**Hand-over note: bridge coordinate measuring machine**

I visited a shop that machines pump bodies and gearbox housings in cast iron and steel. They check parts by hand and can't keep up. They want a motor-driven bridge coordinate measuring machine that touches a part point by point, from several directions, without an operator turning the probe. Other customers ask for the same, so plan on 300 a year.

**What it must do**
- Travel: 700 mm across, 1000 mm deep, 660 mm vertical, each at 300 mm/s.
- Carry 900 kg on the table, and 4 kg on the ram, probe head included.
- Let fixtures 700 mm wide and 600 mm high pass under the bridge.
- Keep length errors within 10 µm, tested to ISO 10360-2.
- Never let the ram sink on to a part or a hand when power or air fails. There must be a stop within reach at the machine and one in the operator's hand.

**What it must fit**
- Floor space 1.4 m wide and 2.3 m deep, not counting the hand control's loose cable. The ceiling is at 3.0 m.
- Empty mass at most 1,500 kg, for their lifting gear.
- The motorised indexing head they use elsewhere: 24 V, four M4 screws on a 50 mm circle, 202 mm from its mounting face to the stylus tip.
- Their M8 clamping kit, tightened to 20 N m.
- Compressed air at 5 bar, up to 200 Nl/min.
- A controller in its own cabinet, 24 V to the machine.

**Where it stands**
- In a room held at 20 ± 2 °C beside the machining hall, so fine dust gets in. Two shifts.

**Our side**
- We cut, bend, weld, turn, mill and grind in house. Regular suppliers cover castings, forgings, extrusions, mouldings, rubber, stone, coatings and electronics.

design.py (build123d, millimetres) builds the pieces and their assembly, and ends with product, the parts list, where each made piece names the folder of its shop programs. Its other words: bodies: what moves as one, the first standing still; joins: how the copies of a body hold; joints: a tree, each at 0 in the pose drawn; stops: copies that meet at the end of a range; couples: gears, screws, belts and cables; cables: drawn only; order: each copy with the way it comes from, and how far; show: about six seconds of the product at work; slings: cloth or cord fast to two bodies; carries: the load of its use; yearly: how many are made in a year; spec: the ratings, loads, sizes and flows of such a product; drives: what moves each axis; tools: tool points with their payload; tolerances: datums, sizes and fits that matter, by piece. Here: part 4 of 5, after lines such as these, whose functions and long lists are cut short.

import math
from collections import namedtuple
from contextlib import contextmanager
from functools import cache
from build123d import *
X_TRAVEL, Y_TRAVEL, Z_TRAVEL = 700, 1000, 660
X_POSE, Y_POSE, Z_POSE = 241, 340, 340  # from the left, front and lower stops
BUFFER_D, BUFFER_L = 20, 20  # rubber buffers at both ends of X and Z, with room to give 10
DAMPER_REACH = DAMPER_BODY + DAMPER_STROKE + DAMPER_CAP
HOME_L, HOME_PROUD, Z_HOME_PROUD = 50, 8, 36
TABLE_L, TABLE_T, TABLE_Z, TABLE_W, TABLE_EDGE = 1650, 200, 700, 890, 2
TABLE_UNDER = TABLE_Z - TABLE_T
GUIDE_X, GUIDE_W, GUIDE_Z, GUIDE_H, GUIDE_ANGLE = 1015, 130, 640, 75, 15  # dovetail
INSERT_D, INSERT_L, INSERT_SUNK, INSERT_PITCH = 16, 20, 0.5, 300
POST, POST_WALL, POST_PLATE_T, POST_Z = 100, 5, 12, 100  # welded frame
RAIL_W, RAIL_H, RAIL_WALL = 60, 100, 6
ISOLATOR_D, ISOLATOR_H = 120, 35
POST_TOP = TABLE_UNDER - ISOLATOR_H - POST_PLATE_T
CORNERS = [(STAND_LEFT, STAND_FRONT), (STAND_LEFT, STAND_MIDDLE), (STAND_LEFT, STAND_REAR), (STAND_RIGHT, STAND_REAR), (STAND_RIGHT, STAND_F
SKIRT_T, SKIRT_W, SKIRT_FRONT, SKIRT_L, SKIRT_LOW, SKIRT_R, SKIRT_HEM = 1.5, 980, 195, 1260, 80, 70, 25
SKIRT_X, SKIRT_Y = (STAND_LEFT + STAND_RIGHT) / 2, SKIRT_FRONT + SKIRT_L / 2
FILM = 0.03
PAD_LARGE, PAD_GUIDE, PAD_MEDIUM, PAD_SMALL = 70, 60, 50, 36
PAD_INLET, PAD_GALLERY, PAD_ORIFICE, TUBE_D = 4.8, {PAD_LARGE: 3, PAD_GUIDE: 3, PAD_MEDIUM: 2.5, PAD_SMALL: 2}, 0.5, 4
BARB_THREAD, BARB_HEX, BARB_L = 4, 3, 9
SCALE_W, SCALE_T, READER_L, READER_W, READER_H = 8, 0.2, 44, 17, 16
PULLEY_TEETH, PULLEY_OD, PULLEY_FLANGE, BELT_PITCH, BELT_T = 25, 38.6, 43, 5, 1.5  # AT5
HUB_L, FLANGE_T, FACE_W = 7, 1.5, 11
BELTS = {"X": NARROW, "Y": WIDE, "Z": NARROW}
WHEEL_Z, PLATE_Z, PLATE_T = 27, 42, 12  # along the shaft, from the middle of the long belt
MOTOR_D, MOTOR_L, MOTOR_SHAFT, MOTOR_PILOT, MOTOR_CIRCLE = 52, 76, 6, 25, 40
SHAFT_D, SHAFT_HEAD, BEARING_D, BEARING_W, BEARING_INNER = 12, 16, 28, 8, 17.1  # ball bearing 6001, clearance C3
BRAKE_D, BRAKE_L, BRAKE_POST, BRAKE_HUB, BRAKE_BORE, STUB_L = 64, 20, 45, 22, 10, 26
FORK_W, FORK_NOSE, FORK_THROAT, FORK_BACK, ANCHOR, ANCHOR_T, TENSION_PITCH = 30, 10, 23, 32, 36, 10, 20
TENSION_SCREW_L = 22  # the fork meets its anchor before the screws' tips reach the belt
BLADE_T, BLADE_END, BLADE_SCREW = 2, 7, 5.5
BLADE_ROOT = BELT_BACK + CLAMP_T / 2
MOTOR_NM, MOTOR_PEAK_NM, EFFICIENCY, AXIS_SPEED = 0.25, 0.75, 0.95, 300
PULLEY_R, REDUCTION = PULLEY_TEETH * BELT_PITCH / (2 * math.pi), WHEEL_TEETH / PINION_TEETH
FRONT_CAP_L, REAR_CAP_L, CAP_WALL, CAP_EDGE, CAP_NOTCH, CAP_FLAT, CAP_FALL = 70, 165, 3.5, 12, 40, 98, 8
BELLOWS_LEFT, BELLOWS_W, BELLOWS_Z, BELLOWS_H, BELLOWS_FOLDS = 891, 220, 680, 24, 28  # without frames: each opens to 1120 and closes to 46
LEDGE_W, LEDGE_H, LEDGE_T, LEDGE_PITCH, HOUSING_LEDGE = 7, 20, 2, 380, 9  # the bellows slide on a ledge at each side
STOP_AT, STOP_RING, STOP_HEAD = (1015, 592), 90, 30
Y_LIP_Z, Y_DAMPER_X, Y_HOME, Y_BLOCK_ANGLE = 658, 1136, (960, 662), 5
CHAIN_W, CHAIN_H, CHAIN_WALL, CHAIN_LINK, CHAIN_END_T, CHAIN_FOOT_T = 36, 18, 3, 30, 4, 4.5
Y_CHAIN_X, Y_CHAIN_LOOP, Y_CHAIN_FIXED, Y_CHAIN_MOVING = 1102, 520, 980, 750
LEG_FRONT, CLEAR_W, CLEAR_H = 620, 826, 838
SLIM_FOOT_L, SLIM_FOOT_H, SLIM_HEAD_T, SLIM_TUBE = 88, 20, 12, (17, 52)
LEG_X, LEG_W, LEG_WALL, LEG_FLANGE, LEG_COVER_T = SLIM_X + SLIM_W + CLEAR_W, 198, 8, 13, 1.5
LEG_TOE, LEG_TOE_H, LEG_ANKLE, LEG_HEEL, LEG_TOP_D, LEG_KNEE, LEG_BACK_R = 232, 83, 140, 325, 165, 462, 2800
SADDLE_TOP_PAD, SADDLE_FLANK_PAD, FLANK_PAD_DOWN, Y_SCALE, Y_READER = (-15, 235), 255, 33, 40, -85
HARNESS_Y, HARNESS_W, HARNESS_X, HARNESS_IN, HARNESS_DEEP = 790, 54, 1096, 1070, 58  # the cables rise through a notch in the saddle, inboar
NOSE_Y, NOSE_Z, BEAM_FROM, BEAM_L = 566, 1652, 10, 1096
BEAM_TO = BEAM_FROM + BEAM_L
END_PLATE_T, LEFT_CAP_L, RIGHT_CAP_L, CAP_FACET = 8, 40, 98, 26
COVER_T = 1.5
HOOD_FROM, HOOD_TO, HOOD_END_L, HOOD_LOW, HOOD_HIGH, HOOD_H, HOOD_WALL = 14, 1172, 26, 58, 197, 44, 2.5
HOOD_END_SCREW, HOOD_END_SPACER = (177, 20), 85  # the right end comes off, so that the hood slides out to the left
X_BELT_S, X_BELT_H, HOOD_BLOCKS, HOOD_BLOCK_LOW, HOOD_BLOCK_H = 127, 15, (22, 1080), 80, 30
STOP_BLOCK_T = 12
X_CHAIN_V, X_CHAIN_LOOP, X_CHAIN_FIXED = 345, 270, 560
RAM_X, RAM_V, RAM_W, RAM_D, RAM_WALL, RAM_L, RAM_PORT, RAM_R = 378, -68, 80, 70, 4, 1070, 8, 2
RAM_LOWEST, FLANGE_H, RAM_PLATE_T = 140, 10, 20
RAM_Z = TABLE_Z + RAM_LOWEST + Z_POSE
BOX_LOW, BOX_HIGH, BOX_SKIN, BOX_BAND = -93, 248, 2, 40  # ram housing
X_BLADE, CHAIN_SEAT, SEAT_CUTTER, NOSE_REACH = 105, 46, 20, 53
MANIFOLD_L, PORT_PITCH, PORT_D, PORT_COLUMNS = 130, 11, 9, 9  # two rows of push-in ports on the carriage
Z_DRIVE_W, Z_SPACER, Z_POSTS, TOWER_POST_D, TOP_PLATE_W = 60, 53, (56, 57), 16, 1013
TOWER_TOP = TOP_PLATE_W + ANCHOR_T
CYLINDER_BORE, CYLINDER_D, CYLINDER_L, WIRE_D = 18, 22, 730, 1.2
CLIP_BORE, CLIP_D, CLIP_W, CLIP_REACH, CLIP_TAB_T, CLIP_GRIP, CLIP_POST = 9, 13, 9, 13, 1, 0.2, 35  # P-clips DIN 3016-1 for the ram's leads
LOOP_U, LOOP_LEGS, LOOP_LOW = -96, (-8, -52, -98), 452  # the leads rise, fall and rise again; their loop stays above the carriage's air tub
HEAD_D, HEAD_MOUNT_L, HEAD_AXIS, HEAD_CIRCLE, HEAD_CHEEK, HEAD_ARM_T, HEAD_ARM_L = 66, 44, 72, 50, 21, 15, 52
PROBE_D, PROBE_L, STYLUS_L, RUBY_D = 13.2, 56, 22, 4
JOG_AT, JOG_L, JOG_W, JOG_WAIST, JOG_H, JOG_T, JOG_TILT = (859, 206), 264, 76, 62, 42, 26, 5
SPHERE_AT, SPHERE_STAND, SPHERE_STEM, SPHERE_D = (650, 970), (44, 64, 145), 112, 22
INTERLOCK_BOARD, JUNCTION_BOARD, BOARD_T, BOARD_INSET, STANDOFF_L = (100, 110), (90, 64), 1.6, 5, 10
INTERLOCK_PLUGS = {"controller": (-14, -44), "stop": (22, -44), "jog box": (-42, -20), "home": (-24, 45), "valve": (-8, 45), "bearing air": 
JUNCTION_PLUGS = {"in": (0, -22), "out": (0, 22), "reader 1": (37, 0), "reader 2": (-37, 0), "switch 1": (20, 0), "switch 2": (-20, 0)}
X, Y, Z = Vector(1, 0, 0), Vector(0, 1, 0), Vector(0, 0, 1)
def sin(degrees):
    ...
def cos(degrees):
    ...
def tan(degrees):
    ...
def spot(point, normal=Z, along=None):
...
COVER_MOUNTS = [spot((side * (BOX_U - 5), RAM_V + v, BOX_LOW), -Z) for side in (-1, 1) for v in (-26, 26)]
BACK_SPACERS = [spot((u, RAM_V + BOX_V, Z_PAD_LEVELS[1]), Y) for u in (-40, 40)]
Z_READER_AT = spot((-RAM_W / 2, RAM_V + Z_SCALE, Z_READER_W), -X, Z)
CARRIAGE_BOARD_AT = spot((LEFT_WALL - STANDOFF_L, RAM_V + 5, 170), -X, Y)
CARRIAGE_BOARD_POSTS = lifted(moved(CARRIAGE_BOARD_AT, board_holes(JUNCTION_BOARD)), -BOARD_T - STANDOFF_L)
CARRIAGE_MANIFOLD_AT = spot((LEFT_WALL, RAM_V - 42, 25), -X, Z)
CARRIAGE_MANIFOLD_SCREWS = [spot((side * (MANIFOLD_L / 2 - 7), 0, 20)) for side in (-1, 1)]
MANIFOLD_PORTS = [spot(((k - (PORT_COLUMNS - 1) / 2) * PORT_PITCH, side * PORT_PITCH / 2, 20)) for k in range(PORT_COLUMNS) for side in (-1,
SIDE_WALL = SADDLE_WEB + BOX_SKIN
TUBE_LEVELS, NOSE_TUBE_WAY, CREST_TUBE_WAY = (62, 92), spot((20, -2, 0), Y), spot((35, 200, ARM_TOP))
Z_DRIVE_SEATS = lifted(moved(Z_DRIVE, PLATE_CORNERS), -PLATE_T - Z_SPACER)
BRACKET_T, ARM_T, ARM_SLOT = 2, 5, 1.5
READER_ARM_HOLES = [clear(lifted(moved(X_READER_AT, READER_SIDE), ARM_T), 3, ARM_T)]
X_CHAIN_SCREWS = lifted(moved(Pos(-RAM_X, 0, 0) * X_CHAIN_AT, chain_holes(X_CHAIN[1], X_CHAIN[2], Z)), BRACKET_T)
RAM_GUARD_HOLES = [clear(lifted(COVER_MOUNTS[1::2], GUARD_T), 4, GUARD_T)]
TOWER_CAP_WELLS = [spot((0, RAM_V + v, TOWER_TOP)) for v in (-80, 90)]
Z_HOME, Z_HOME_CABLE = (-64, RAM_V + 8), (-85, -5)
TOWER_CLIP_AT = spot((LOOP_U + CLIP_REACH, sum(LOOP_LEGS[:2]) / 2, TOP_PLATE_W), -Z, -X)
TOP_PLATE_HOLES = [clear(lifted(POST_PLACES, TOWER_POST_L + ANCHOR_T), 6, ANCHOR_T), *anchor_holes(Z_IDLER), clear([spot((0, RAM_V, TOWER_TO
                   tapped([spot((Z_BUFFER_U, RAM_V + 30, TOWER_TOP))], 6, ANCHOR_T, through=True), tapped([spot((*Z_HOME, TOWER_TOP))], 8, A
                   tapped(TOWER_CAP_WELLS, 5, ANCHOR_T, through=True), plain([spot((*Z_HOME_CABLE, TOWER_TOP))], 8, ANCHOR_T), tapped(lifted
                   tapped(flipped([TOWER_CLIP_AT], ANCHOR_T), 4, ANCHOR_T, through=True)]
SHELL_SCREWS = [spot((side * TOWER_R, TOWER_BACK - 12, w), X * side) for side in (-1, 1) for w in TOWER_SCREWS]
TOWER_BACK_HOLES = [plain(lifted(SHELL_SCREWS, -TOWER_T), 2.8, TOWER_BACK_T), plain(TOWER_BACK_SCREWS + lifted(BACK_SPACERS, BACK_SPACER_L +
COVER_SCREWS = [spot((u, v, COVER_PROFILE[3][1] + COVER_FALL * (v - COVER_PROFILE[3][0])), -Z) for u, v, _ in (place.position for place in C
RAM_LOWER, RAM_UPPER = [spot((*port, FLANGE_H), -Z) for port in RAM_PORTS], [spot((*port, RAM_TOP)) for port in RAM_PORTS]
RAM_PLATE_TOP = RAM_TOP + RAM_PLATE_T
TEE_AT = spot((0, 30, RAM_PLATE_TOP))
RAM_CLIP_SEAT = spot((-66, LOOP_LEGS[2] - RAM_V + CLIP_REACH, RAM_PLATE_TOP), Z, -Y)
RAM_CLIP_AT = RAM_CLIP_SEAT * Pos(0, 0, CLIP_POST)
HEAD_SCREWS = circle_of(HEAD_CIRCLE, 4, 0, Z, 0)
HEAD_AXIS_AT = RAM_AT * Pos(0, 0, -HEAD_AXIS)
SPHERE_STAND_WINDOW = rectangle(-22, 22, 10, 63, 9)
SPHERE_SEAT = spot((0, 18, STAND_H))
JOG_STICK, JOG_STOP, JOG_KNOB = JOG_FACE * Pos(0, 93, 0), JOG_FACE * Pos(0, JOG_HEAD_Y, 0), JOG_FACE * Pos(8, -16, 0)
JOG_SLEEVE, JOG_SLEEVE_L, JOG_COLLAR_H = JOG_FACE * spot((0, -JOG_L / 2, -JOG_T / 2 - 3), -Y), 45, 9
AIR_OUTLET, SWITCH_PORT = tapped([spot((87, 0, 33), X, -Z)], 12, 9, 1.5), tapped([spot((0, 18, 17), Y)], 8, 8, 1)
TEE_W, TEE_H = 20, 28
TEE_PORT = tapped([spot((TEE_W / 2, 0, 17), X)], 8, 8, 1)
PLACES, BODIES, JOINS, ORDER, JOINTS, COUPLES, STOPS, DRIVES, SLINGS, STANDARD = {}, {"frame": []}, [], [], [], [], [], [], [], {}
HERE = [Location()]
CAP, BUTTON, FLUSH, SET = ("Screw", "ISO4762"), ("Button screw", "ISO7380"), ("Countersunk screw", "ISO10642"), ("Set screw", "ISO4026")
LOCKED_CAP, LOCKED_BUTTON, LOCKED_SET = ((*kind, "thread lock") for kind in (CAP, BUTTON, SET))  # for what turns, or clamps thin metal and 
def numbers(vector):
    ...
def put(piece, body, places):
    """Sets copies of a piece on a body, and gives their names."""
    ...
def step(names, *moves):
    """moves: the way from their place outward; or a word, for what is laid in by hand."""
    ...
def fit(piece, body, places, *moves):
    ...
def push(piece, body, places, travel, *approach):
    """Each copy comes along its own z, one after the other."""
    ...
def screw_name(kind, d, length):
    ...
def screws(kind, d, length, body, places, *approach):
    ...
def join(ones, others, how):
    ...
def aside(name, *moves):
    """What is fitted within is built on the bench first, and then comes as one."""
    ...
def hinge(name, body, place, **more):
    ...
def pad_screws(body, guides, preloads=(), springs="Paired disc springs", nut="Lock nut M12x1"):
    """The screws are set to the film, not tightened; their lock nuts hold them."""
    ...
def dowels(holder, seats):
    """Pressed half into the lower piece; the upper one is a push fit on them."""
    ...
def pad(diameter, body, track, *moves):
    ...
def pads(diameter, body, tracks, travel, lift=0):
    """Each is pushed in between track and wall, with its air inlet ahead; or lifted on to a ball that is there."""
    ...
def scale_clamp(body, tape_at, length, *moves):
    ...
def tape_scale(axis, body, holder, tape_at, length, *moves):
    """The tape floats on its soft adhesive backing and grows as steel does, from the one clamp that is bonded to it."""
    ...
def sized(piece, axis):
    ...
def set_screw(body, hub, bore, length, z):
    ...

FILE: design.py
def belt_drive(axis, body, frame, brake=False):
    """Motor, reduction and drive pulley on their plate; gives the pulley's name."""
    shaft, rotor, up, keyed = f"{axis} shaft", f"{axis} rotor", way(frame), frame * Rot(0, 0, 90)

    def bearing(z):
        """Pressed on by its inner ring alone; the outer one slides in the housing."""
        rings = step(put("Bearing outer ring", body, lifted([frame], z)) + put("Bearing inner ring", shaft, lifted([frame], z)), up * (SHAFT_FROM - z - BEARING_W - 2))
        join(rings[1:], spindle, "press")

    with aside(f"{axis} drive"):
        spindle = fit("Drive shaft", shaft, [keyed])
        bearing(JOURNALS[1][0])
        fit("Bearing spacer", shaft, lifted([frame], JOURNALS[0][1]), up * -100)
        fit("Bearing housing", body, [frame], up * -110)
        bearing(JOURNALS[0][0])
        fit("Drive plate", body, [frame], up * -70)
        screws(CAP, 4, 16, body, moved(frame, HOUSING_HOLES[0].places))
        fit("Shim ring", shaft, lifted([frame], SHAFT_FLAT_TO), up * -55)
        motor = step(put("Motor", body, lifted([frame * MOTOR_AT], MOTOR_Z)) + put("Motor rotor", rotor, lifted([frame * MOTOR_AT], MOTOR_Z)), up * 40)
        screws(CAP, 4, 20, body, moved(frame, MOTOR_SCREWS))
        wheels = []
        for piece, on_body, place, bore, length, face in (("Motor pinion", rotor, frame * MOTOR_AT * Pos(0, 0, WHEEL_Z), MOTOR_SHAFT, 6, FACE_W), ("Reduction wheel", shaft, keyed * Pos(0, 0, WHEEL_Z), SHAFT_D, 8, FACE_W),
                                                          (sized("Drive pulley", axis), shaft, keyed, SHAFT_D, 8, BELTS[axis].face)):
            wheels += fit(piece, on_body, [place], up * -55)
            set_screw(on_body, place, bore, length, set_screw_z(face))
        belt = fit("Reduction belt", body, lifted([frame], WHEEL_Z), "wound")  # an endless belt, walked on to its wheels
        if brake:
            push("Standoff M4x45", body, moved(frame, BRAKE_POSTS), 10)
            step(put("Brake", body, [frame]) + put("Brake hub", shaft, [keyed]), up * 40)
            screws(LOCKED_BUTTON, 4, 25, body, moved(frame, BRAKE_SCREWS))
            set_screw(shaft, keyed, BRAKE_BORE, 6, BRAKE_SET_Z)
    hinge(shaft, body, frame)
    hinge(rotor, body, frame * MOTOR_AT)
    COUPLES.append({"follows": rotor, "drive": shaft, "between": wheels[:2], "belt": belt[0]})
    force = REDUCTION * EFFICIENCY / PULLEY_R * 1000
    DRIVES.append({"joint": axis, "by": motor, "rated": round(MOTOR_NM * force), "peak": round(MOTOR_PEAK_NM * force), "speed": AXIS_SPEED, "brake": brake})
    return wheels[2]


def tensioner(axis, body, frame, *moves):
    belt = BELTS[axis]
    with aside(f"{axis} tensioner", *moves):
        fit(sized("Idler fork", axis), body, [frame])
        idler = step(put(sized("Idler pulley", axis), f"{axis} idler", [frame]) + put(sized("Idler sleeve", axis), body, lifted([frame], -belt.fork_gap / 2)), Plane(frame).x_dir * -40)
        screws(CAP, 5, round(2 * belt.fork_half), body, moved(frame, fork_holes(belt)[0].places))
    screws(CAP, 5, TENSION_SCREW_L, body, moved(frame, ANCHOR_SCREWS))
    screws(SET, 5, 16, body, [frame * spot((FORK_BACK + 16, 0, 0), X)])
    hinge(f"{axis} idler", body, frame)
    return idler[0]


BLADE_NAMES = {"X": "Coupling blade", "Y": "Saddle blade", "Z": "Ram blade"}


def axis_belt(axis, body, slide, direction, drive, pulley, idler, frame, reach, normal, *moves):
    """Lays the endless belt and ties the slide to it by the clamp and its blade. At 200 N a run, the drive's peak force leaves both runs taut."""
    across, outward = Plane(frame).y_dir, way(frame) * 50 * normal
    idler_way = direction if axis == "Z" else -direction
    plate_screws, blade_screws = (holes.places for holes in clamp_holes(BELTS[axis]))

    def blade(*moves):
        fit(BLADE_NAMES[axis], slide, [frame * Pos(0, BLADE_ROOT, -BELTS[axis].clamp_half - BLADE_T) * Rot(0, 0, 90 - 90 * reach)], way(frame) * -10, *moves)
        screws(LOCKED_BUTTON, 4, 8, slide, lifted(moved(frame, blade_screws), BLADE_T))

    if normal > 0:  # the blade lies behind the clamp
        with aside(f"{axis} coupling", *moves):
            clamp = fit(sized("Belt clamp", axis), slide, [frame])
            blade()
    else:
        clamp = fit(sized("Belt clamp", axis), slide, [frame], outward)
    belt = fit(f"{axis} belt", body, [spot(drive.position, way(drive), idler_way)], "threaded")  # it passes over the drive pulley's flange, and the idler is lifted out of its fork to loop it in
    fit(sized("Clamp plate", axis), slide, [frame], across * -6, outward)
    screws(CAP, 4, 16, slide, moved(frame, plate_screws[::normal]), outward)
    if normal < 0:
        blade(*moves)
    screws(LOCKED_CAP, 5, 10, slide, lifted(blade_anchors(axis, frame, reach, normal), BLADE_T))
    turn = round(way(drive).cross(across).dot(direction))
    COUPLES.append({"follows": f"{axis} shaft", "drive": axis, "ratio": turn * 360 / (PULLEY_TEETH * BELT_PITCH), "between": [pulley, clamp[0]], "belt": belt[0]})
    COUPLES.append({"follows": f"{axis} idler", "drive": f"{axis} shaft", "between": [idler, pulley], "belt": belt[0]})


def slide_joint(axis, body, slide, direction, place, pose, travel, buffers, meets, **more):
    """buffers and meets: at the lower end of the range, and at the upper."""
    JOINTS.append({"name": axis, "type": "slide", "on": body, "moves": slide, "at": numbers(place.position), "axis": numbers(direction), "range": [-pose, travel - pose], **more})
    STOPS.extend({"joint": axis, "at": at, "between": pair} for at, *pair in zip((-pose, travel - pose), buffers, meets))


def home_switch(body, seat, proud):
    """Screwed through its wall and locked. It only tells the controller where to seek the scale's reference mark, which is the axis' zero."""
    push("Home switch", body, lifted([seat], proud), HOME_L)
    push("Lock nut M8x1", body, [seat], proud + 2)


def damper(seat):
    names = push("Damper", "frame", [seat], 12)
    push("Lock nut M14x1.5", "frame", [seat], DAMPER_REACH + 2)
    return names


def cover_block(body, frame):
    push("Cover block", body, [frame], 20)
    screws(CAP, 4, 20, body, moved(frame, COVER_BLOCK_HOLES[0].places))


def cable_clip(body, place):
    push("Cable clip", body, [place], 15)
    screws(LOCKED_BUTTON, 4, 8, body, lifted([place], CLIP_TAB_T))


def circuit_board(piece, body, frame, size, posts, standoff, *approach):
    push(standoff, body, posts, 10, *approach)
    push(piece, body, [frame], 10, *approach)
    screws(CAP, 3, 6, body, moved(frame, board_holes(size)), *approach)


# ---------------------------------------------------------------- stand
RAIL_RUNS = [("short", 0, 1), ("short", 1, 2), ("cross", 2, 3), ("long", 4, 3), ("cross", 0, 4)]
posts = []
for kind, start, end in RAIL_RUNS:
    run = (Vector(CORNERS[end]) - Vector(CORNERS[start])).normalized()
    if not posts:
        posts += fit("Stand post", "frame", [spot((*CORNERS[0], POST_Z), X, Z)])
    rails = fit(f"Stand {kind} rail", "frame", [spot(Vector(*CORNERS[start], z) + run * POST / 2, Z, run) for z in (POST_Z + RAIL_H / 2, POST_TOP - RAIL_H / 2)], run.cross(Z) * 120)
    if len(posts) < len(CORNERS):
        posts += fit("Stand post", "frame", [spot((*CORNERS[len(posts)], POST_Z), X, Z)], Z * 400)
    join(rails, [posts[start], posts[end]], "weld")
for z, side in ((POST_TOP, 1), (POST_Z - POST_PLATE_T, -1)):
    for plate, post in zip(fit("Post plate", "frame", [Pos(*corner, z) for corner in CORNERS], Z * side * 20), posts):
        join([plate], [post], "weld")
fit("Nut M20", "frame", [Pos(*corner, POST_Z - POST_PLATE_T - 18) for corner in CORNERS], Z * -20)
fit("Levelling foot", "frame", [Pos(*corner, 0) for corner in CORNERS], Z * -80)
isolators = push("Isolator", "frame", [Pos(*corner, TABLE_UNDER - ISOLATOR_H) for corner in CORNERS], 30)

# ---------------------------------------------------------------- skirt and air unit
FRONT_SKIRT_AT, REAR_SKIRT_AT = spot((SKIRT_X, SKIRT_FRONT, SKIRT_LOW), Z, X), spot((SKIRT_X, SKIRT_FRONT + SKIRT_L, SKIRT_LOW), Z, -X)
AIR_AT = REAR_SKIRT_AT * AIR_UNIT_AT
VALVE_AT = AIR_AT * AIR_OUTLET.places[0]


def side_skirt(piece, side):
    skirt_at = spot((SKIRT_X + side * SKIRT_W / 2, SKIRT_Y, SKIRT_LOW), Z, Y * side)
    with aside(piece.lower(), X * side * 200):
        fit(piece, "frame", [skirt_at])
        push("Skirt corner", "frame", [skirt_at * spot((end * (SKIRT_L / 2 - SKIRT_R), SKIRT_R, SKIRT_T), Z, -Y if end > 0 else -X) for end in (-1, 1)], 20)
        screws(BUTTON, 4, 6, "frame", moved(skirt_at, hem_holes(SKIRT_L).places))
    screws(BUTTON, 6, 12, "frame", moved(skirt_at, SIDE_SCREWS))
    return skirt_at


side_skirt("Side skirt", -1)
fit("Front skirt", "frame", [FRONT_SKIRT_AT], Y * -150)
screws(BUTTON, 6, 12, "frame", moved(FRONT_SKIRT_AT, panel_screws(FRONT_REACH)))
with aside("rear skirt", Y * 250):
    step(put("Air unit", "frame", [AIR_AT]) + put("Filter bowl", "frame", [AIR_AT * spot((x, -20, 33), -Y) for x in (-22, 22)]) + put("Gauge", "frame", [AIR_AT * Pos(66, 0, 54)]))
    push("Solenoid valve", "frame", [VALVE_AT], 12)
    push("Pressure switch", "frame", moved(VALVE_AT, SWITCH_PORT.places), 10)
    fit("Rear skirt", "frame", [REAR_SKIRT_AT], Y * -20)
    screws(BUTTON, 6, 10, "frame", moved(REAR_SKIRT_AT, panel_holes(True)[1].places))
screws(BUTTON, 6, 12, "frame", moved(REAR_SKIRT_AT, panel_screws(REAR_REACH)))
push("Sheet screw", "frame", moved(side_skirt("Lapped skirt", 1), LAP_SCREWS), 12)
for skirt_at in (FRONT_SKIRT_AT, REAR_SKIRT_AT):
    screws(BUTTON, 4, 6, "frame", moved(skirt_at, hem_holes(SKIRT_W).places))

# ---------------------------------------------------------------- granite and Y axis
granite = fit("Granite table", "frame", HERE, Z * 100)
join(granite, isolators, "rests")
join(push("Table insert", "frame", lifted(INSERT_SEATS, -INSERT_L - INSERT_SUNK), 25), granite, "glue")
SCALE_SPARE, X_SCALE_L = 60, 790  # beyond the travel; the X scale runs on under its clamps
Y_SCALE_TAIL, Z_SCALE_TAIL = 30, 15  # the other two run on to a clamp at the rear and at the top
Y_SCALE_L, Z_SCALE_L = Y_TRAVEL + SCALE_SPARE + Y_SCALE_TAIL, Z_TRAVEL + SCALE_SPARE + Z_SCALE_TAIL
tape_scale("Y", "frame", granite, Y_READER_AT * Pos((Y_TRAVEL + Y_SCALE_TAIL) / 2 - Y_POSE, 0, 0), Y_SCALE_L, Z * 80)
fit("Bellows ledge", "frame", [LEDGE_AT], X * 5, Z * 60)
screws(BUTTON, 4, 10, "frame", lifted(LEDGE_SCREWS, LEDGE_T))
with aside("saddle", Y * -1000):
    saddle = fit("Saddle", "bridge", [SADDLE_AT])
    dowels(saddle, LEG_DOWELS)
    y_lugs = push("Stop lug", "bridge", Y_LUGS, 20)
    screws(CAP, 5, 35, "bridge", [place for lug in Y_LUGS for place in moved(lug, LUG_SCREWS)])
    push("Scale reader", "bridge", [Y_READER_AT], -90)
    screws(CAP, 3, 16, "bridge", lifted(moved(Y_READER_AT, READER_BACK), SADDLE_WEB))
    pad_screws("bridge", moved(SADDLE_AT, Y_TOP_TRACKS), nut="Tall lock nut")
    pad_screws("bridge", moved(SADDLE_AT, Y_GUIDE_TRACKS), moved(SADDLE_AT, Y_PRELOAD_TRACKS))
    pads(PAD_LARGE, "bridge", moved(SADDLE_AT, Y_TOP_TRACKS), 120, 8)
    pads(PAD_GUIDE, "bridge", moved(SADDLE_AT, Y_GUIDE_TRACKS), 100, 8)
    pads(PAD_MEDIUM, "bridge", moved(SADDLE_AT, Y_PRELOAD_TRACKS), 100, 8)

with aside("front bulkhead", Y * -150):
    fit("Front bulkhead", "frame", HERE)
    y_dampers = damper(Y_DAMPERS[0])
    cover_block("frame", Y_BLOCKS[0])
    y_idler = tensioner("Y", "frame", Y_IDLER, Y * 30)
screws(CAP, 8, 25, "frame", lifted(BULKHEAD_FRONT, ANCHOR_T))
y_pulley = belt_drive("Y", "frame", Y_DRIVE)
with aside("rear bulkhead", Y * 150):
    fit("Rear bulkhead", "frame", HERE)
    y_dampers += damper(Y_DAMPERS[1])
    home_switch("frame", spot((Y_HOME[0], TABLE_L, Y_HOME[1]), -Y), HOME_PROUD)
    cover_block("frame", Y_BLOCKS[1])
    step(["@Y drive"], Y * 30)
    screws(FLUSH, 6, 20, "frame", lifted(moved(Y_DRIVE, PLATE_EDGE), ANCHOR_T))
screws(CAP, 8, 25, "frame", lifted(BULKHEAD_REAR, ANCHOR_T))
circuit_board("Interlock board", "frame", INTERLOCK_AT, INTERLOCK_BOARD, INTERLOCK_POSTS, "Standoff M3x20")
step(put("Y chain", "frame", [Y_CHAIN_AT]) + put("Y chain end", "bridge", [Y_CHAIN_AT]), X * 80)
screws(CAP, 4, 12, "bridge", Y_CHAIN_SCREWS)
axis_belt("Y", "frame", "bridge", Y, Y_DRIVE, y_pulley, y_idler, Y_CLAMP, 1, 1, X * 50)
slide_joint("Y", "frame", "bridge", Y, SADDLE_AT, Y_POSE, Y_TRAVEL, y_dampers, y_lugs)

# ---------------------------------------------------------------- legs and beam
LEG_MANIFOLD_AT = spot(MANIFOLD_SCREWS[0].position + X * LEG_WALL, X, Y)
with aside("drive leg", Z * 100):
    drive_leg = fit("Drive leg", "bridge", [LEG_AT])
    dowels(drive_leg, flipped(LEG_TOP_DOWELS, 0))
    push("Leg manifold", "bridge", [LEG_MANIFOLD_AT], 200)
    screws(BUTTON, 4, 16, "bridge", MANIFOLD_SCREWS)
    circuit_board("Junction board", "bridge", LEG_BOARD_AT, JUNCTION_BOARD, LEG_BOARD_POSTS, "Standoff M3x10", X * 200)
screws(CAP, 8, 25, "bridge", lifted(LEG_BOLTS, LEG_FLANGE), Z * 15, X * 200)
pad(PAD_MEDIUM, "bridge", SLIM_AT * SLIM_TRACK[0], Z * 20)
with aside("slim leg", Z * 50):
    slim_foot = fit("Slim leg foot", "bridge", [SLIM_AT])
    pad_screws("bridge", moved(SLIM_AT, SLIM_TRACK))
    slim_leg = fit("Slim leg", "bridge", [SLIM_AT], Z * 50)
    join(slim_foot, slim_leg, "glue")
    screws(FLUSH, 5, 16, "bridge", moved(SLIM_AT, SLIM_FOOT_SCREWS))
    slim_head = fit("Slim leg head", "bridge", [SLIM_AT], Z * 20)
    screws(FLUSH, 8, 30, "bridge", lifted(moved(SLIM_AT, SLIM_PORTS), SLIM_HEAD_T))
    dowels(slim_head, moved(SLIM_AT, SLIM_DOWELS))
X_SCALE_AT = CARRIAGE_AT * Pos(X_TRAVEL / 2 - X_POSE, 0, 0) * X_READER_AT
with aside("beam", Z * 100):
    beam = fit("Beam", "bridge", [BEAM_AT])
    tape_scale("X", "bridge", beam, X_SCALE_AT, X_SCALE_L, Y * -5, Z * -20)
    join(scale_clamp("bridge", X_SCALE_AT * Rot(0, 0, 180), X_SCALE_L, Y * -5, Z * -20), beam, "glue")  # the tape's left end slides under this one
for bolt in lifted(LEG_TOP_BOLTS, LEG_FLANGE):  # by way of the leg's upper window
    screws(CAP, 8, 25, "bridge", [bolt], Vector(0, LEG_FRONT + LEG_TOP_D / 2 - bolt.position.Y, -45), X * 200)
screws(CAP, 8, 20, "bridge", moved(SLIM_AT, SLIM_TOP_BOLTS))
join(push("Blanking plug", "bridge", [SLIM_AT * SLIM_WINDOW], 12), slim_leg, "snap")
fit("Leg cover", "bridge", [LEG_AT], X * 60)
screws(LOCKED_BUTTON, 4, 8, "bridge", lifted(moved(LEG_AT, LEG_COVER_SCREWS), LEG_COVER_T))

# ---------------------------------------------------------------- carriage and Z axis
Z_STOP_SPACER = NOSE_Z + TOP_PLATE_W - BUFFER_L - (RAM_Z - Z_POSE + Z_TRAVEL + RAM_PLATE_TOP)
z_pulley = belt_drive("Z", "carriage", CARRIAGE_AT * Z_DRIVE, brake=True)
with aside("ram"):
    fit("Ram top plate", "ram", [RAM_AT])
    step(put("Balance cylinder", "ram", [RAM_AT * Pos(0, 0, RAM_TOP)]) + put("Balance piston", "carriage", [CARRIAGE_AT * Pos(0, RAM_V, TOP_PLATE_W)]), Z * -450)
    ram = fit("Ram", "ram", [RAM_AT], Z * -(CYLINDER_L + 20))
    screws(CAP, 5, 35, "ram", lifted(moved(RAM_AT, RAM_UPPER), RAM_PLATE_T))
    push("Balance tee", "ram", [RAM_AT * TEE_AT], 12)
    push("Pressure switch", "ram", moved(RAM_AT * TEE_AT, TEE_PORT.places), 10)
    push("Standoff M4x35", "ram", [RAM_AT * RAM_CLIP_SEAT], 12)
    cable_clip("ram", RAM_AT * RAM_CLIP_AT)
    tape_scale("Z", "ram", ram, CARRIAGE_AT * Pos(0, 0, Z_POSE - (Z_TRAVEL - Z_SCALE_TAIL) / 2) * Z_READER_AT, Z_SCALE_L, X * -40)
with aside("carriage", X * -620):
    carriage = fit("Carriage", "carriage", [CARRIAGE_AT])
    for piece in ("Reader shim", "Scale reader"):
        fit(piece, "carriage", [CARRIAGE_AT * Z_READER_AT], X * 20, Z * -150)
    screws(CAP, 3, 20, "carriage", lifted(moved(CARRIAGE_AT * Z_READER_AT, READER_BACK), SIDE_WALL))
    z_buffers = push("Buffer", "carriage", [CARRIAGE_AT * Pos(Z_BUFFER_U, RAM_V + 30, BOX_HIGH)], 12)
    step(["@ram"], Z * 750)
    pads(PAD_SMALL, "carriage", moved(CARRIAGE_AT, Z_GUIDE_TRACKS + Z_PRELOAD_TRACKS), 50)
    pad_screws("carriage", moved(CARRIAGE_AT, Z_GUIDE_TRACKS), moved(CARRIAGE_AT, Z_PRELOAD_TRACKS), "Disc springs")
    screws(SET, 6, 25, "carriage", lifted(moved(CARRIAGE_AT, POST_PLACES), 13))
    push("Tower post", "carriage", moved(CARRIAGE_AT, POST_PLACES), 20)
    with aside("tower top", Z * 80):
        fit("Tower top plate", "carriage", [CARRIAGE_AT])
        stop_at = CARRIAGE_AT * spot((Z_BUFFER_U, RAM_V + 30, TOP_PLATE_W), -Z)
        push("Standoff M6x45", "carriage", [stop_at], 12)
        z_buffers += push("Buffer", "carriage", lifted([stop_at], Z_STOP_SPACER), 12)
        home_switch("carriage", CARRIAGE_AT * spot((*Z_HOME, TOP_PLATE_W), -Z), Z_HOME_PROUD)
        cable_clip("carriage", CARRIAGE_AT * TOWER_CLIP_AT)
        z_idler = tensioner("Z", "carriage", CARRIAGE_AT * Z_IDLER, Z * -30)
    screws(CAP, 6, 20, "carriage", moved(CARRIAGE_AT, TOP_PLATE_HOLES[0].places))
    push("Nut M5", "carriage", [CARRIAGE_AT * Pos(0, RAM_V, TOWER_TOP)], 10)
    push("Carriage manifold", "carriage", [CARRIAGE_AT * CARRIAGE_MANIFOLD_AT], 20)
    screws(CAP, 4, 30, "carriage", moved(CARRIAGE_AT * CARRIAGE_MANIFOLD_AT, CARRIAGE_MANIFOLD_SCREWS))
    circuit_board("Junction board", "carriage", CARRIAGE_AT * CARRIAGE_BOARD_AT, JUNCTION_BOARD, moved(CARRIAGE_AT, CARRIAGE_BOARD_POSTS), "Standoff M3x10")
    push("Spacer", "carriage", moved(CARRIAGE_AT, Z_DRIVE_SEATS), 20)
    step(["@Z drive"], X * 80)
    screws(CAP, 6, 80, "carriage", moved(CARRIAGE_AT * Z_DRIVE, PLATE_CORNERS))
    axis_belt("Z", "carriage", "ram", Z, CARRIAGE_AT * Z_DRIVE, z_pulley, z_idler, RAM_AT * Z_CLAMP, -1, 1, X * 50)
    push("Standoff M4x55", "carriage", moved(CARRIAGE_AT, BACK_SPACERS), 10)
slide_joint("Z", "carriage", "ram", Z, RAM_AT, Z_POSE, Z_TRAVEL, z_buffers, ["Ram top plate-1"] * 2, after={"A": 90})  # the ram goes right down only with the probe swung level

# ---------------------------------------------------------------- X axis
pads(PAD_MEDIUM, "carriage", moved(CARRIAGE_AT, X_NOSE_TRACKS + X_REAR_TRACKS), 70)
pads(PAD_SMALL, "carriage", moved(CARRIAGE_AT, X_HIGH_TRACKS), 70)
pad_screws("carriage", moved(CARRIAGE_AT, X_NOSE_TRACKS + X_HIGH_TRACKS), moved(CARRIAGE_AT, X_REAR_TRACKS))
with aside("X reader", Z * -60):
    fit("Reader arm", "carriage", [CARRIAGE_AT])
    fit("Scale reader", "carriage", [CARRIAGE_AT * X_READER_AT], Z * 20)
    screws(CAP, 3, 12, "carriage", moved(CARRIAGE_AT, READER_ARM_HOLES[0].places))
screws(LOCKED_CAP, 4, 16, "carriage", lifted(moved(CARRIAGE_AT, ARM_SCREWS), ARM_T), Z * -80)
fit("Ram guard", "carriage", [CARRIAGE_AT], Z * -10, Y * 80)
push("Rubber mount", "carriage", moved(CARRIAGE_AT, COVER_MOUNTS[::2] + RAM_GUARD_HOLES[0].places), 12)
x_buffers = []
for end, x in enumerate(STOP_BLOCKS):
    block_at, face = BEAM_AT * Pos(x, 0, 0), STOP_BLOCK_T * (1 - end)
    fit("Stop block", "bridge", [block_at], way(STOP_BLOCK_SCREWS[0]) * 40)
    screws(CAP, 5, 40, "bridge", moved(block_at, STOP_BLOCK_SCREWS))
    x_buffers += push("Buffer", "bridge", [block_at * spot((face, *STOP_BUFFER), X * (1 - 2 * end))], 12)
    if not end:
        home_switch("bridge", block_at * spot((face, *STOP_SWITCH), X), HOME_PROUD)
for piece, x in zip(("Hood block", "Hood bridge"), HOOD_BLOCKS):
    fit(piece, "bridge", [BEAM_AT * Pos(x, 0, 0)], OUTWARD * 40)
    screws(CAP, 5, 35, "bridge", moved(BEAM_AT * Pos(x, 0, 0), HOOD_BLOCK_SCREWS))
x_idler = tensioner("X", "bridge", BEAM_AT * X_IDLER, OUTWARD * 40)
x_pulley = belt_drive("X", "bridge", BEAM_AT * X_DRIVE)
with aside("right end", X * 50):
    fit("Right end plate", "bridge", [BEAM_AT])
    step(["@X drive"], X * 30)
    screws(FLUSH, 6, 20, "bridge", moved(BEAM_AT, end_plate_holes(1)[2].places))
    cover_block("bridge", BEAM_AT * BEAM_BLOCKS[1])
    push("Balance regulator", "bridge", [BEAM_AT * REGULATOR_AT], 20)
    screws(CAP, 4, 16, "bridge", moved(BEAM_AT, end_plate_holes(1)[3].places))
with aside("left end", X * -20):
    fit("Left end plate", "bridge", [BEAM_AT])
    cover_block("bridge", BEAM_AT * BEAM_BLOCKS[0])
screws(CAP, 8, 25, "bridge", lifted(moved(BEAM_AT, BEAM_ENDS[0] + BEAM_ENDS[1]), END_PLATE_T))
axis_belt("X", "bridge", "carriage", X, BEAM_AT * X_DRIVE, x_pulley, x_idler, CARRIAGE_AT * X_CLAMP, 1, -1, OUTWARD * 5, X * 160)
slide_joint("X", "bridge", "carriage", X, CARRIAGE_AT, X_POSE, X_TRAVEL, x_buffers, carriage * 2)
fit("Chain bracket", "carriage", [CARRIAGE_AT], way(CHAIN_BRACKET_SCREWS[0]) * 40)
screws(LOCKED_BUTTON, 4, 12, "carriage", lifted(moved(CARRIAGE_AT, CHAIN_BRACKET_SCREWS), BRACKET_T))

# ---------------------------------------------------------------- covers
push("Standoff M5x85", "bridge", lifted([BEAM_AT * HOOD_END_WELL], -HOOD_END_SPACER), 12)
fit("Belt rail", "bridge", [BEAM_AT], X * -HOOD_TO)
screws(LOCKED_BUTTON, 4, 8, "bridge", lifted(moved(BEAM_AT, BELT_RAIL_SCREWS), HOOD_WALL))
hood = fit("Belt hood", "bridge", [BEAM_AT], X * -(HOOD_TO + 30))
screws(LOCKED_BUTTON, 4, 10, "bridge", moved(BEAM_AT, HOOD_SCREWS))

with aside("rear cover", Y * 150):
    fit("Rear beam cover", "bridge", [BEAM_AT])
    step(put("X chain", "bridge", [BEAM_AT * X_CHAIN_AT]) + put("X chain end", "carriage", [BEAM_AT * X_CHAIN_AT]), X * -620)
    screws(BUTTON, 4, 6, "bridge", moved(BEAM_AT, X_CHAIN_FLOOR))
screws(LOCKED_BUTTON, 4, 10, "bridge", lifted(moved(BEAM_AT, REAR_COVER_SCREWS), COVER_T), Z * -60, Y * 200)
screws(LOCKED_BUTTON, 4, 10, "bridge", moved(BEAM_AT, REAR_COVER_HOLES[1].places))
screws(BUTTON, 4, 6, "carriage", moved(CARRIAGE_AT, X_CHAIN_SCREWS), Z * 35, Y * -70, Z * 100)
fit("Lower beam cover", "bridge", [BEAM_AT], Z * -80)
screws(LOCKED_BUTTON, 4, 10, "bridge", moved(BEAM_AT, LOWER_COVER_HOLES[0].places), Z * -90)
for end, side in enumerate(("Left", "Right")):
    fit(f"{side} beam cap", "bridge", [BEAM_AT], X * (2 * end - 1) * 110)
    screws(BUTTON, 5, 10, "bridge", lifted(moved(BEAM_AT, CAP_WELLS[end]), CAP_WALL))
join(fit("Left hood end", "bridge", [BEAM_AT], X * -70), hood, "glue")
fit("Right hood end", "bridge", [BEAM_AT], X * 70)
screws(BUTTON, 5, 12, "bridge", lifted([BEAM_AT * HOOD_END_WELL], CAP_WALL))

fit("Tower back", "carriage", [CARRIAGE_AT], Z * 850)
screws(LOCKED_BUTTON, 4, 8, "carriage", moved(CARRIAGE_AT, TOWER_BACK_HOLES[1].places))
fit("Tower shell", "carriage", [CARRIAGE_AT], Y * -260)
push("Sheet screw", "carriage", moved(CARRIAGE_AT, SHELL_SCREWS), 12)
fit("Tower cap", "carriage", [CARRIAGE_AT], Z * 30)
screws(BUTTON, 5, 12, "carriage", lifted(moved(CARRIAGE_AT, TOWER_CAP_WELLS), CAP_WALL))
fit("Carriage cover", "carriage", [CARRIAGE_AT], Y * -400)
screws(FLUSH, 4, 10, "carriage", moved(CARRIAGE_AT, COVER_SCREWS))
fit("Rear hood", "carriage", [CARRIAGE_AT], Z * 50, Y * 250)
screws(BUTTON, 5, 12, "carriage", lifted(moved(CARRIAGE_AT, HUMP_WELLS), CAP_WALL))

with aside("front cap", Y * -80):
    front_cap = fit("Front Y cap", "frame", HERE)
    push("Standoff M4x35", "frame", FRONT_CAP_THREADS.places, 12)
    push("Stop ring", "frame", [STOP_FACE], 10)
    step(put("Stop button", "frame", [STOP_FACE]) + put("Stop mushroom", "frame", lifted([STOP_FACE], 8)), Y * -50)
    push("Panel nut M22", "frame", flipped([STOP_FACE], CAP_WALL), 70)
screws(CAP, 4, 16, "frame", FRONT_BULKHEAD_HOLES[4].places)
push("Standoff M5x100", "frame", lifted(REAR_WELLS, -REAR_SPACER), 12)
SOCKET_PLACES = [spot((x, TABLE_L + REAR_CAP_L, z), Y) for x, z in REAR_SOCKETS]
with aside("rear cap", Y * 200):
    rear_cap = fit("Rear Y cap", "frame", HERE)
    push("Socket", "frame", SOCKET_PLACES, 22)
    push("Panel nut M20", "frame", flipped(SOCKET_PLACES, CAP_WALL), 20)
    join(push("Grommet", "frame", [spot((REAR_GROMMET[0], TABLE_L + REAR_CAP_L, REAR_GROMMET[1]), Y)], 10), rear_cap, "snap")
screws(BUTTON, 5, 12, "frame", lifted(REAR_WELLS, CAP_WALL))
fit("Y housing", "frame", HERE, X * 49.5, Z * -23.5, X * 200)  # its step passes under the chain, and its ledge outside the stop lugs
screws(BUTTON, 6, 12, "frame", Y_HOUSING_HOLES[0].places)
screws(BUTTON, 4, 6, "frame", Y_CHAIN_FLOOR)
screws(LOCKED_BUTTON, 4, 10, "frame", Y_HOUSING_HOLES[2].places)
BELLOWS_SPANS = [(-CAP_NOTCH, TOE_PLATES[0].position.Y), (TOE_PLATES[1].position.Y, TABLE_L + CAP_NOTCH)]
for piece, (start, _), cap, plate in zip(("Front bellows", "Rear bellows"), BELLOWS_SPANS, front_cap + rear_cap, TOE_PLATES):
    bellows = fit(piece, "frame", [Pos(BELLOWS_LEFT, start, BELLOWS_Z)], Z * 60)
    join(bellows, [cap, *drive_leg], "glue")  # self-adhesive hook-and-loop strips, which are pulled apart to clean the guide
    SLINGS.append([bellows[0], "frame", "bridge"])
    fit("Toe plate", "bridge", [plate], Plane(plate).y_dir * 20)
    screws(LOCKED_BUTTON, 4, 10, "bridge", moved(plate, TOE_SCREWS))

# ---------------------------------------------------------------- head, and what stands on the table
PROBE_AT = HEAD_AXIS_AT * Pos(0, 0, -HEAD_ARM_L)
with aside("head", Z * -30):
    head = step(put("Head mount", "ram", [RAM_AT]) + put("Head body", "B", [HEAD_AXIS_AT]) + put("Head arm", "A", [HEAD_AXIS_AT]))
    fit("Head flange", "ram", [RAM_AT], Z * 20)
    screws(CAP, 4, 16, "ram", lifted(moved(RAM_AT, HEAD_SCREWS), FLANGE_H))
screws(FLUSH, 5, 20, "ram", lifted(moved(RAM_AT, RAM_LOWER), FLANGE_H))
push("Touch probe", "A", [PROBE_AT], -10)
stylus = push("Stylus", "A", lifted([PROBE_AT], -PROBE_L), -10)
hinge("B", "ram", HEAD_AXIS_AT, range=[-180, 180])
hinge("A", "B", spot(HEAD_AXIS_AT.position, X), range=[-90, 115])
DRIVES += [{"joint": axis, "by": head[k:k + 2], "rated": 0.6, "peak": 0.6, "speed": 45, "brake": True} for k, axis in enumerate("BA")]

STAND_AT, JOG_PLACE = Pos(*SPHERE_AT, TABLE_Z), Pos(*JOG_AT, TABLE_Z)
fit("Sphere stand", "frame", [STAND_AT], Z * 20)
fit(screw_name(CAP, 8, 25), "frame", [STAND_AT * Pos(0, 0, SPHERE_STAND_WINDOW[0][1])], Z * 26, X * -40)
push("Reference sphere", "frame", [STAND_AT * SPHERE_SEAT], 14)
jog_box = step([name for piece, place in (("Jog box", Location()), ("Jog keys", Location()), ("Jog stop", JOG_STOP), ("Jog stop collar", JOG_STOP), ("Jog cable sleeve", JOG_SLEEVE))
                for name in put(piece, "frame", [JOG_PLACE * place])], Z * 50)
join(jog_box[:1], granite, "rests")

# ================================================================ cables and air tubes but for the jog box's
# The controller stands in its own cabinet and feeds three sockets in the rear Y cap; the jog box plugs into the fourth.
# Motor rail: 24 V from its three amplifiers, 3.3 A each and 10 A peak, by the first socket; each amplifier limits its own current. A screened 0.5 mm2 pair with a tachometer pair goes to each motor.
# Signal rail: 24 V 0.5 A, fused in the controller, by the second socket and the screened trunk to both junction boards. Each board makes its own 5 V for its readers, and feeds its switches.
#   A reader sends both phases, the reference mark that is its axis' zero, and a limit signal: over the last 35 at each end the controller only creeps.
# Head rail: 24 V 1 A from the head controller, by the same trunk and the head cable, to the head's two motors and the probe.
# Control rail: 24 V 1 A, by the third socket to the interlock board and its fuse; it feeds the Y home switch, the valve and the jog box.
#   The counterbalance switch on the ram, linked from the second socket to the third in the controller, pulls relay K1, which opens the bearings' valve; a capacitor holds that open until the axes stand.
#   K1 and the bearing switch, in series, pull relay K2, which lets the amplifiers on.
# Stop circuit: two potential-free channels run through both stop buttons to the controller's safety relay, which watches for cross-faults and is reset by hand.
#   On a stop, a lost count or K2 falling, the amplifiers brake the axes within 25; after 0.3 s their contactor opens, and its back contacts short the motors.
# Brake: 24 V 0.4 A from that safety relay, through K2 and a pair in the Z motor's cable. Without current it holds the ram, with its rated load and no counterbalance.
# Air: 5 bar, some 140 Nl/min, by the valve to both manifolds and 25 pads; and from ahead of the valve, by the precision regulator (2.3 to 3.8 bar) and the tee, to the balance cylinder.
CABLES, BEND, PLUG_H = [], 3.2, BOARD_T + 4
GREY_CABLE, BLACK_CABLE, AIR_TUBE, ORANGE_CABLE = "#77797c plastic", "black rubber", "#2f6fc0 plastic", "#d99a4e plastic"


def run(body, frame, *points):
    return [(body, (frame * Pos(point)).position) for point in points]


def cable(d, finish, *runs, radius=0):
    """Straight between its corners, and bent round each."""
    corners = [corner for points in runs for corner in points]
    legs = [b[1] - a[1] for a, b in zip(corners, corners[1:])]
    wanted = [0, *((radius or BEND * d) * tan(before.get_angle(after) / 2) for before, after in zip(legs, legs[1:])), 0]
    room = [min(1, 0.97 * leg.length / (one + two + 1e-6)) for leg, one, two in zip(legs, wanted, wanted[1:])]
    through = [(corners[0], 0, legs[0])]
    for k in range(1, len(legs)):
        reach = wanted[k] * min(room[k - 1], room[k])
        through += [(corners[k], -reach, legs[k - 1]), (corners[k], reach, legs[k])] if reach > 1 else [(corners[k], 0, legs[k])]
    through.append((corners[-1], 0, legs[-1]))
    CABLES.append({"d": d, "finish": finish, "through": [[body, numbers(point + leg.normalized() * by), numbers(leg.normalized())] for (body, point), by, leg in through]})


def fixed(*points):
    return run("frame", Location(), *points)


def bridged(*points):
    return run("bridge", Location(), *points)


def in_beam(*points):
    return run("bridge", BEAM_AT, *points)


def carried(*points):
    return run("carriage", CARRIAGE_AT, *points)


def socket(k, dx=0, dz=0):
    return run("frame", Pos(SOCKET_PLACES[k].position), (dx, -18, dz), (dx, -44, dz))


def plug(body, board, at, dx, dy, above=0):
    """Into a plug on a board, from that side."""
    return run(body, board, (at[0] + dx, at[1] + dy, PLUG_H + above), (*at, PLUG_H))


def y_chain_way(lane):
    """From the rear cap through the Y chain, and up the saddle's notch into the drive leg; the belt runs outside all this."""
    x, y, low = Y_CHAIN_X + lane, HARNESS_Y + 1.5 * lane, Y_CHAIN_LOW + CHAIN_H / 2
    high = Y_CHAIN_LOW + Y_CHAIN[2] - CHAIN_END_T - CHAIN_H / 2
    radius = (high - low) / 2
    loop = [(x, Y_CHAIN_LOOP - radius / cos(15) * sin(a), low + radius - radius / cos(15) * cos(a)) for a in range(15, 180, 30)]
    return (fixed((x, TABLE_L + 70, 497), (x, TABLE_L - 60, 497), (x, TABLE_L - 200, low), (x, Y_CHAIN_FIXED, low), *loop)
            + bridged((x, Y_CHAIN_MOVING - CHAIN_LINK, high), (x, Y_CHAIN_MOVING, high), (HARNESS_X + 9 + lane / 4, y, high), (HARNESS_X + 9, y, 630), (1078, y, 690), (1078, y, 900)))


def leg_way(hole, dx, dy):
    """Up the drive leg and through one of the holes in its top, into the beam."""
    x, y, z = LEG_CABLE_WAY[hole].position
    return bridged((1078, y + 2.5 * dy + dx + 22 * hole - 10, 1400), (x + dx, y + dy, 1500), (x + dx, y + dy, z + 48 + dy + 9 * hole))


def x_chain_way(lane):
    """From the beam through the right cap and the X chain, and under the rear hood into the tower."""
    v, low, high = X_CHAIN_V + lane, X_CHAIN_LOW + CHAIN_H / 2, X_CHAIN_TOP - CHAIN_END_T - CHAIN_H / 2
    radius = (high - low) / 2
    loop = [(X_CHAIN_LOOP - radius / cos(7.5) * sin(a), v, low + radius - radius / cos(7.5) * cos(a)) for a in (7.5 + 15 * k for k in range(12))]
    return (in_beam((1150 + lane, 290, 5), (1150 + lane, v, -69), (BEAM_TO - 60, v, -69), (BEAM_TO - 200, v, low), (X_CHAIN_FIXED, v, low), *loop)
            + carried((CHAIN_SEAT + 15, v, high), (132 + lane, v, high), (132 + lane, 255, high + 25), (132 + lane, 255, 255), (78 + lane, 110, 255), (78 + lane, 22 - lane, 255)))


def ram_way(lane, across, up, end):
    """Up the tower, through the clip under its top plate, and in a hanging loop to the clip on the ram; across and up place the lead in both clips."""
    u, (rising, falling, last) = LOOP_U + lane, LOOP_LEGS
    top, v, w = TOP_PLATE_W - CLIP_D / 2 + up, last - RAM_V + across, RAM_CLIP_AT.position.Z + CLIP_D / 2 + up
    return (carried((u, rising, 330), (LOOP_U + across, rising + up, top), (LOOP_U + across, falling - up, top), (u, falling, 800), (u, falling, LOOP_LOW), (u, last, LOOP_LOW))
            + run("ram", RAM_AT, (u, v, RAM_PLATE_TOP + 20), (u, v, w), (end, v, w)))


def motor_end(body, drive, side):
    return run(body, drive * MOTOR_AT * Pos(0, 0, MOTOR_Z + MOTOR_L - 14), side * (MOTOR_D / 2 + 22), side * MOTOR_D / 2)


def inlet(body, track, diameter, lead=25):
    return run(body, track, (diameter / 2 + lead, 0, PAD_INLET + FILM), (diameter / 2 + BARB_HEX + 1, 0, PAD_INLET + FILM))


def from_stand(dx, dz):
    """From behind the stand, through the grommet into the rear cap."""
    x, z = REAR_GROMMET[0] + dx, REAR_GROMMET[1] + dz
    return fixed((x, 1650, 380 + dz), (x, TABLE_L + REAR_CAP_L + 35 + dz, 440 + dz), (x, TABLE_L + REAR_CAP_L + 35 + dz, z), (x, TABLE_L + REAR_CAP_L - 35, z))


def on_leg(name, *side):
    return plug("bridge", LEG_BOARD_AT, JUNCTION_PLUGS[name], *side)


def on_carriage(name, *side):
    return plug("carriage", CARRIAGE_AT * CARRIAGE_BOARD_AT, JUNCTION_PLUGS[name], *side)


def on_interlock(name, *side):
    return plug("frame", INTERLOCK_AT, INTERLOCK_PLUGS[name], *side)


# Motors and brake
cable(5, BLACK_CABLE, socket(0, -5, 3), fixed((1020, 1762, 600)), motor_end("frame", Y_DRIVE, Vector(-0.6, 0.8)))
cable(5, BLACK_CABLE, socket(0, 0, -4), y_chain_way(-12), leg_way(0, -6, -4), in_beam((1060, 170, 12), (1165, 170, 12)), motor_end("bridge", BEAM_AT * X_DRIVE, -X)[1:])
cable(5, BLACK_CABLE, socket(0, 5, 3), y_chain_way(-6.5), leg_way(0, 6, -4), in_beam((1060, 180, 4), (1143, 180, 4)), x_chain_way(-6.5),
      carried((98, 8, 200), (98, -8, 135), (196, -8, 100), (196, -8, 15)), motor_end("carriage", CARRIAGE_AT * Z_DRIVE, Y))
cable(3, BLACK_CABLE, motor_end("carriage", CARRIAGE_AT * Z_DRIVE * Pos(0, 0, -8), Y)[::-1], run("carriage", CARRIAGE_AT * Z_DRIVE * Pos(0, 0, BRAKE_Z + BRAKE_L / 2), Y * (BRAKE_D / 2 + 16), Y * BRAKE_D / 2))
cable(3, BLACK_CABLE, socket(0, -5, -3), fixed((1040, 1762, 640)), on_interlock("brake", 0, 0, 45))
# Signal trunk, readers and head
cable(7, GREY_CABLE, socket(1), y_chain_way(0), bridged((1070, 750, 950), (1070, 750, 1030)), on_leg("in", 0, 0, 40))
cable(7, GREY_CABLE, on_leg("out", 0, 0, 40)[::-1], bridged((1070, 750, 1074), (1078, 770, 1200)), leg_way(0, 0, 6), in_beam((1060, 190, 14), (1150, 190, 14)), x_chain_way(0),
      carried((-98, 22, 255)), on_carriage("in", 10, -65, 6))
cable(4, GREY_CABLE, run("bridge", Y_READER_AT, (READER_L / 2, 0, 9), (READER_L / 2 + 50, 0, 9)), bridged((1007, 712, 649), (1007, 712, 780), (1070, 825, 900), (1070, 825, 1052)), on_leg("reader 1", 0, 0, 40))
cable(4, GREY_CABLE, run("carriage", CARRIAGE_AT * X_READER_AT, (-READER_L / 2, 0, 9), (-READER_L / 2 - 20, 0, 9)), carried((-55, 42, -62), (-100, -10, -64), (-104, -45, 20), (-100, 15, 130)),
      on_carriage("reader 1", 28, 0, 3))
cable(4, GREY_CABLE, run("carriage", CARRIAGE_AT * Z_READER_AT, (READER_L / 2, 0, 9), (READER_L / 2 + 50, 0, 9)), carried((-49, RAM_V - 1, 68), (-104, RAM_V - 1, 68), (-104, -100, 125)), on_carriage("reader 2", 0, 28, 8))
cable(5, BLACK_CABLE, on_carriage("out", 0, 28, 9)[::-1], carried((-102, -12, 110)), ram_way(-6, -2, 0, -23), run("ram", RAM_AT, (-23, 0, RAM_PLATE_TOP + 36), (-23, 0, 200), (0, 0, 60), (0, 0, 0)))
cable(2.5, BLACK_CABLE, run("ram", RAM_AT, (-26, 20, -2), (-36, 30, -2), (-36, 30, -22), (-26, 20, -22)), radius=8)  # the head's own lead
# Switches, valve and stop button
cable(3, BLACK_CABLE, carried((*Z_HOME, TOP_PLATE_W - Z_HOME_PROUD + HOME_L), (*Z_HOME, TOWER_TOP + 14.5), (*Z_HOME_CABLE, TOWER_TOP + 14.5), (*Z_HOME_CABLE, 300)), on_carriage("switch 1", 20, -50, 12))
cable(3, BLACK_CABLE, in_beam((STOP_BLOCKS[0] + STOP_BLOCK_T + HOME_PROUD - HOME_L, *STOP_SWITCH), (-12, *STOP_SWITCH), (-12, *HOME_CABLE_WAY), (60, *HOME_CABLE_WAY), (900, 166, 25)),
      leg_way(1, -6, 6)[::-1], bridged((1078, 745, 1200), (1020, 770, 1052)), on_leg("switch 1", 0, 0, 40))
cable(3, BLACK_CABLE, on_carriage("switch 2", 20, -50, 18)[::-1], ram_way(0, 0.7, 2.9, 56), run("ram", RAM_AT * TEE_AT * TEE_PORT.places[0], (0, 0, 54), (0, 0, 42)))
cable(3, BLACK_CABLE, fixed((Y_HOME[0], TABLE_L - HOME_PROUD + HOME_L, Y_HOME[1]), (Y_HOME[0], 1730, Y_HOME[1])), on_interlock("home", 0, 0, 35))
cable(5, BLACK_CABLE, fixed((STOP_AT[0] + 9, -35, STOP_AT[1] - 5), (STOP_CABLE[0], -35, STOP_CABLE[1]), (STOP_CABLE[0], 1500, STOP_CABLE[1]), (1128, 1600, 497), (1128, 1745, 497), (1100, 1775, 560), (960, 1775, 560)), on_interlock("stop", 0, 0, 50))
cable(7, GREY_CABLE, socket(2), on_interlock("controller", 0, 0, 40))
cable(5, GREY_CABLE, socket(3), on_interlock("jog box", 0, 0, 40))
cable(4, BLACK_CABLE, run("frame", VALVE_AT, (0, 58, 45), (0, 80, 45), (-70, 80, 45)), from_stand(-4, 4), fixed((1060, 1770, 575)), on_interlock("valve", 0, 0, 65))
cable(4, BLACK_CABLE, run("frame", VALVE_AT, (0, 60, 17), (0, 90, 17), (-80, 90, 17)), from_stand(3, 5), fixed((1060, 1780, 585)), on_interlock("bearing air", 0, 0, 80))
# Air
cable(6, AIR_TUBE, run("frame", VALVE_AT, (0, 0, 60), (0, 0, 90), (-70, 0, 90)), from_stand(-4, -3), y_chain_way(7)[:-1], bridged((1078, 800, 745), (990, 806, 745)), run("bridge", LEG_MANIFOLD_AT, (290, 0, 45), (290, 0, 20)))
cable(4, AIR_TUBE, run("frame", AIR_AT, (22, 0, 54), (22, 0, 90)), from_stand(4, -3), y_chain_way(12.5), leg_way(1, 4, -6), in_beam((1060, 160, 22), (1130, 160, 22), (1130, 275, 60)), run("bridge", BEAM_AT * REGULATOR_AT, (0, -20, 16)))
cable(4, AIR_TUBE, run("bridge", BEAM_AT * REGULATOR_AT, (20, 0, 30), (50, 0, 30)), x_chain_way(12.5), carried((-88, 10, 255)), ram_way(6, 2.5, 0, -36), run("ram", RAM_AT * TEE_AT, (-36, 0, 17), (-TEE_W / 2, 0, 17)))
cable(4, AIR_TUBE, run("ram", RAM_AT * TEE_AT, (0, 0, TEE_H), (0, 0, TEE_H + 14)), run("ram", RAM_AT, (0, 4.5, RAM_PLATE_TOP + TEE_H + 14), (0, 4.5, RAM_PLATE_TOP)))
cable(6, AIR_TUBE, run("bridge", LEG_MANIFOLD_AT, (270, 0, 20), (270, 0, 60)), bridged((1070, 775, 900)), leg_way(1, -5, -3), in_beam((1060, 202, 6), (1157, 202, 6)), x_chain_way(7),
      carried((-82, 15, 268), (-89, RAM_V - 56, 268), (-89, RAM_V - 56, 150)), run("carriage", CARRIAGE_AT * CARRIAGE_MANIFOLD_AT, (MANIFOLD_L / 2 + 20, 6, 10), (MANIFOLD_L / 2, 6, 10)))

for k, (track, diameter) in enumerate([*((t, PAD_LARGE) for t in Y_TOP_TRACKS), *((t, PAD_GUIDE) for t in Y_GUIDE_TRACKS), *((t, PAD_MEDIUM) for t in Y_PRELOAD_TRACKS)]):
    down = Y_TUBE_WAY[0].position + Vector(6 * cos(90 + 50 * k), 6 * sin(90 + 50 * k), 0)
    side, end = math.copysign(1, track.position.X), math.copysign(1, track.position.Y)
    over = [(side * (GUIDE_W / 2 + 11), 40 + end * 45, 11), (side * (GUIDE_W / 2 + 1), 40 + end * 85, -FLANK_PAD_DOWN)] if k > 1 else []
    cable(TUBE_D, AIR_TUBE, run("bridge", LEG_MANIFOLD_AT, (150 + 14 * k, 0, 20), (150 + 14 * k, 0, 45)), bridged(down + Z * 49, down - Z * 19), run("bridge", SADDLE_AT, *over), inlet("bridge", SADDLE_AT * track, diameter))
cable(TUBE_D, AIR_TUBE, run("bridge", LEG_MANIFOLD_AT, (250, 0, 20), (250, 0, 60)), bridged((1070, 740, 900)), leg_way(1, 0, 2), run("bridge", SLIM_AT, (0, 30, SLIM_TOP + 55), (0, 30, 300), (*SLIM_TUBE, 120), (*SLIM_TUBE, PAD_INLET)),
      inlet("bridge", SLIM_AT * SLIM_TRACK[0], PAD_MEDIUM)[1:])

GAP_U, GAP_V = RAM_W / 2 + 8, RAM_D / 2 + 8
LOW_TRACKS = [track for track in Z_GUIDE_TRACKS + Z_PRELOAD_TRACKS + X_NOSE_TRACKS if track.position.Z < 100]
PORT_LEADS = (run("carriage", CARRIAGE_AT * CARRIAGE_MANIFOLD_AT * port, (0, 0, 2), (0, 0, 21 - 4.5 * (k % 2))) for k, port in enumerate(MANIFOLD_PORTS))
for hole, tracks in zip(TUBE_LEVELS, (LOW_TRACKS, [track for track in Z_GUIDE_TRACKS + Z_PRELOAD_TRACKS if track.position.Z > 100])):
    for k, track in enumerate(tracks):
        u, v, w = track.position
        level, column = hole + 4 * (k // 2) - 8, 5 * (k % 2)
        points = [(-111 + column, RAM_V - 2 - column, level), (-GAP_U, RAM_V - 2 - column, level)]
        if way(track).X > -0.5:  # round the ram
            points += [(-GAP_U, RAM_V + math.copysign(GAP_V, v - RAM_V - 1), level)] + [(GAP_U, RAM_V - GAP_V, level)] * (way(track).X > 0.5)
        if track in X_NOSE_TRACKS:  # and through the rear wall to the beam's nose
            nose_u, nose_w = NOSE_TUBE_WAY.position.X + math.copysign(3, u), math.copysign(3.5, w)
            points += [(nose_u, RAM_V + GAP_V, level), (nose_u, RAM_V + GAP_V, nose_w), (nose_u, -4, nose_w), (nose_u, *(slope if w > 0 else under)(28, 6))]
            end = inlet("carriage", CARRIAGE_AT * track, PAD_MEDIUM)
        else:
            end = inlet("carriage", CARRIAGE_AT * track, PAD_SMALL, abs(level - w) - PAD_SMALL / 2 - 40 * (way(track).X < -0.5))
        cable(TUBE_D, AIR_TUBE, next(PORT_LEADS), carried(*points), end)
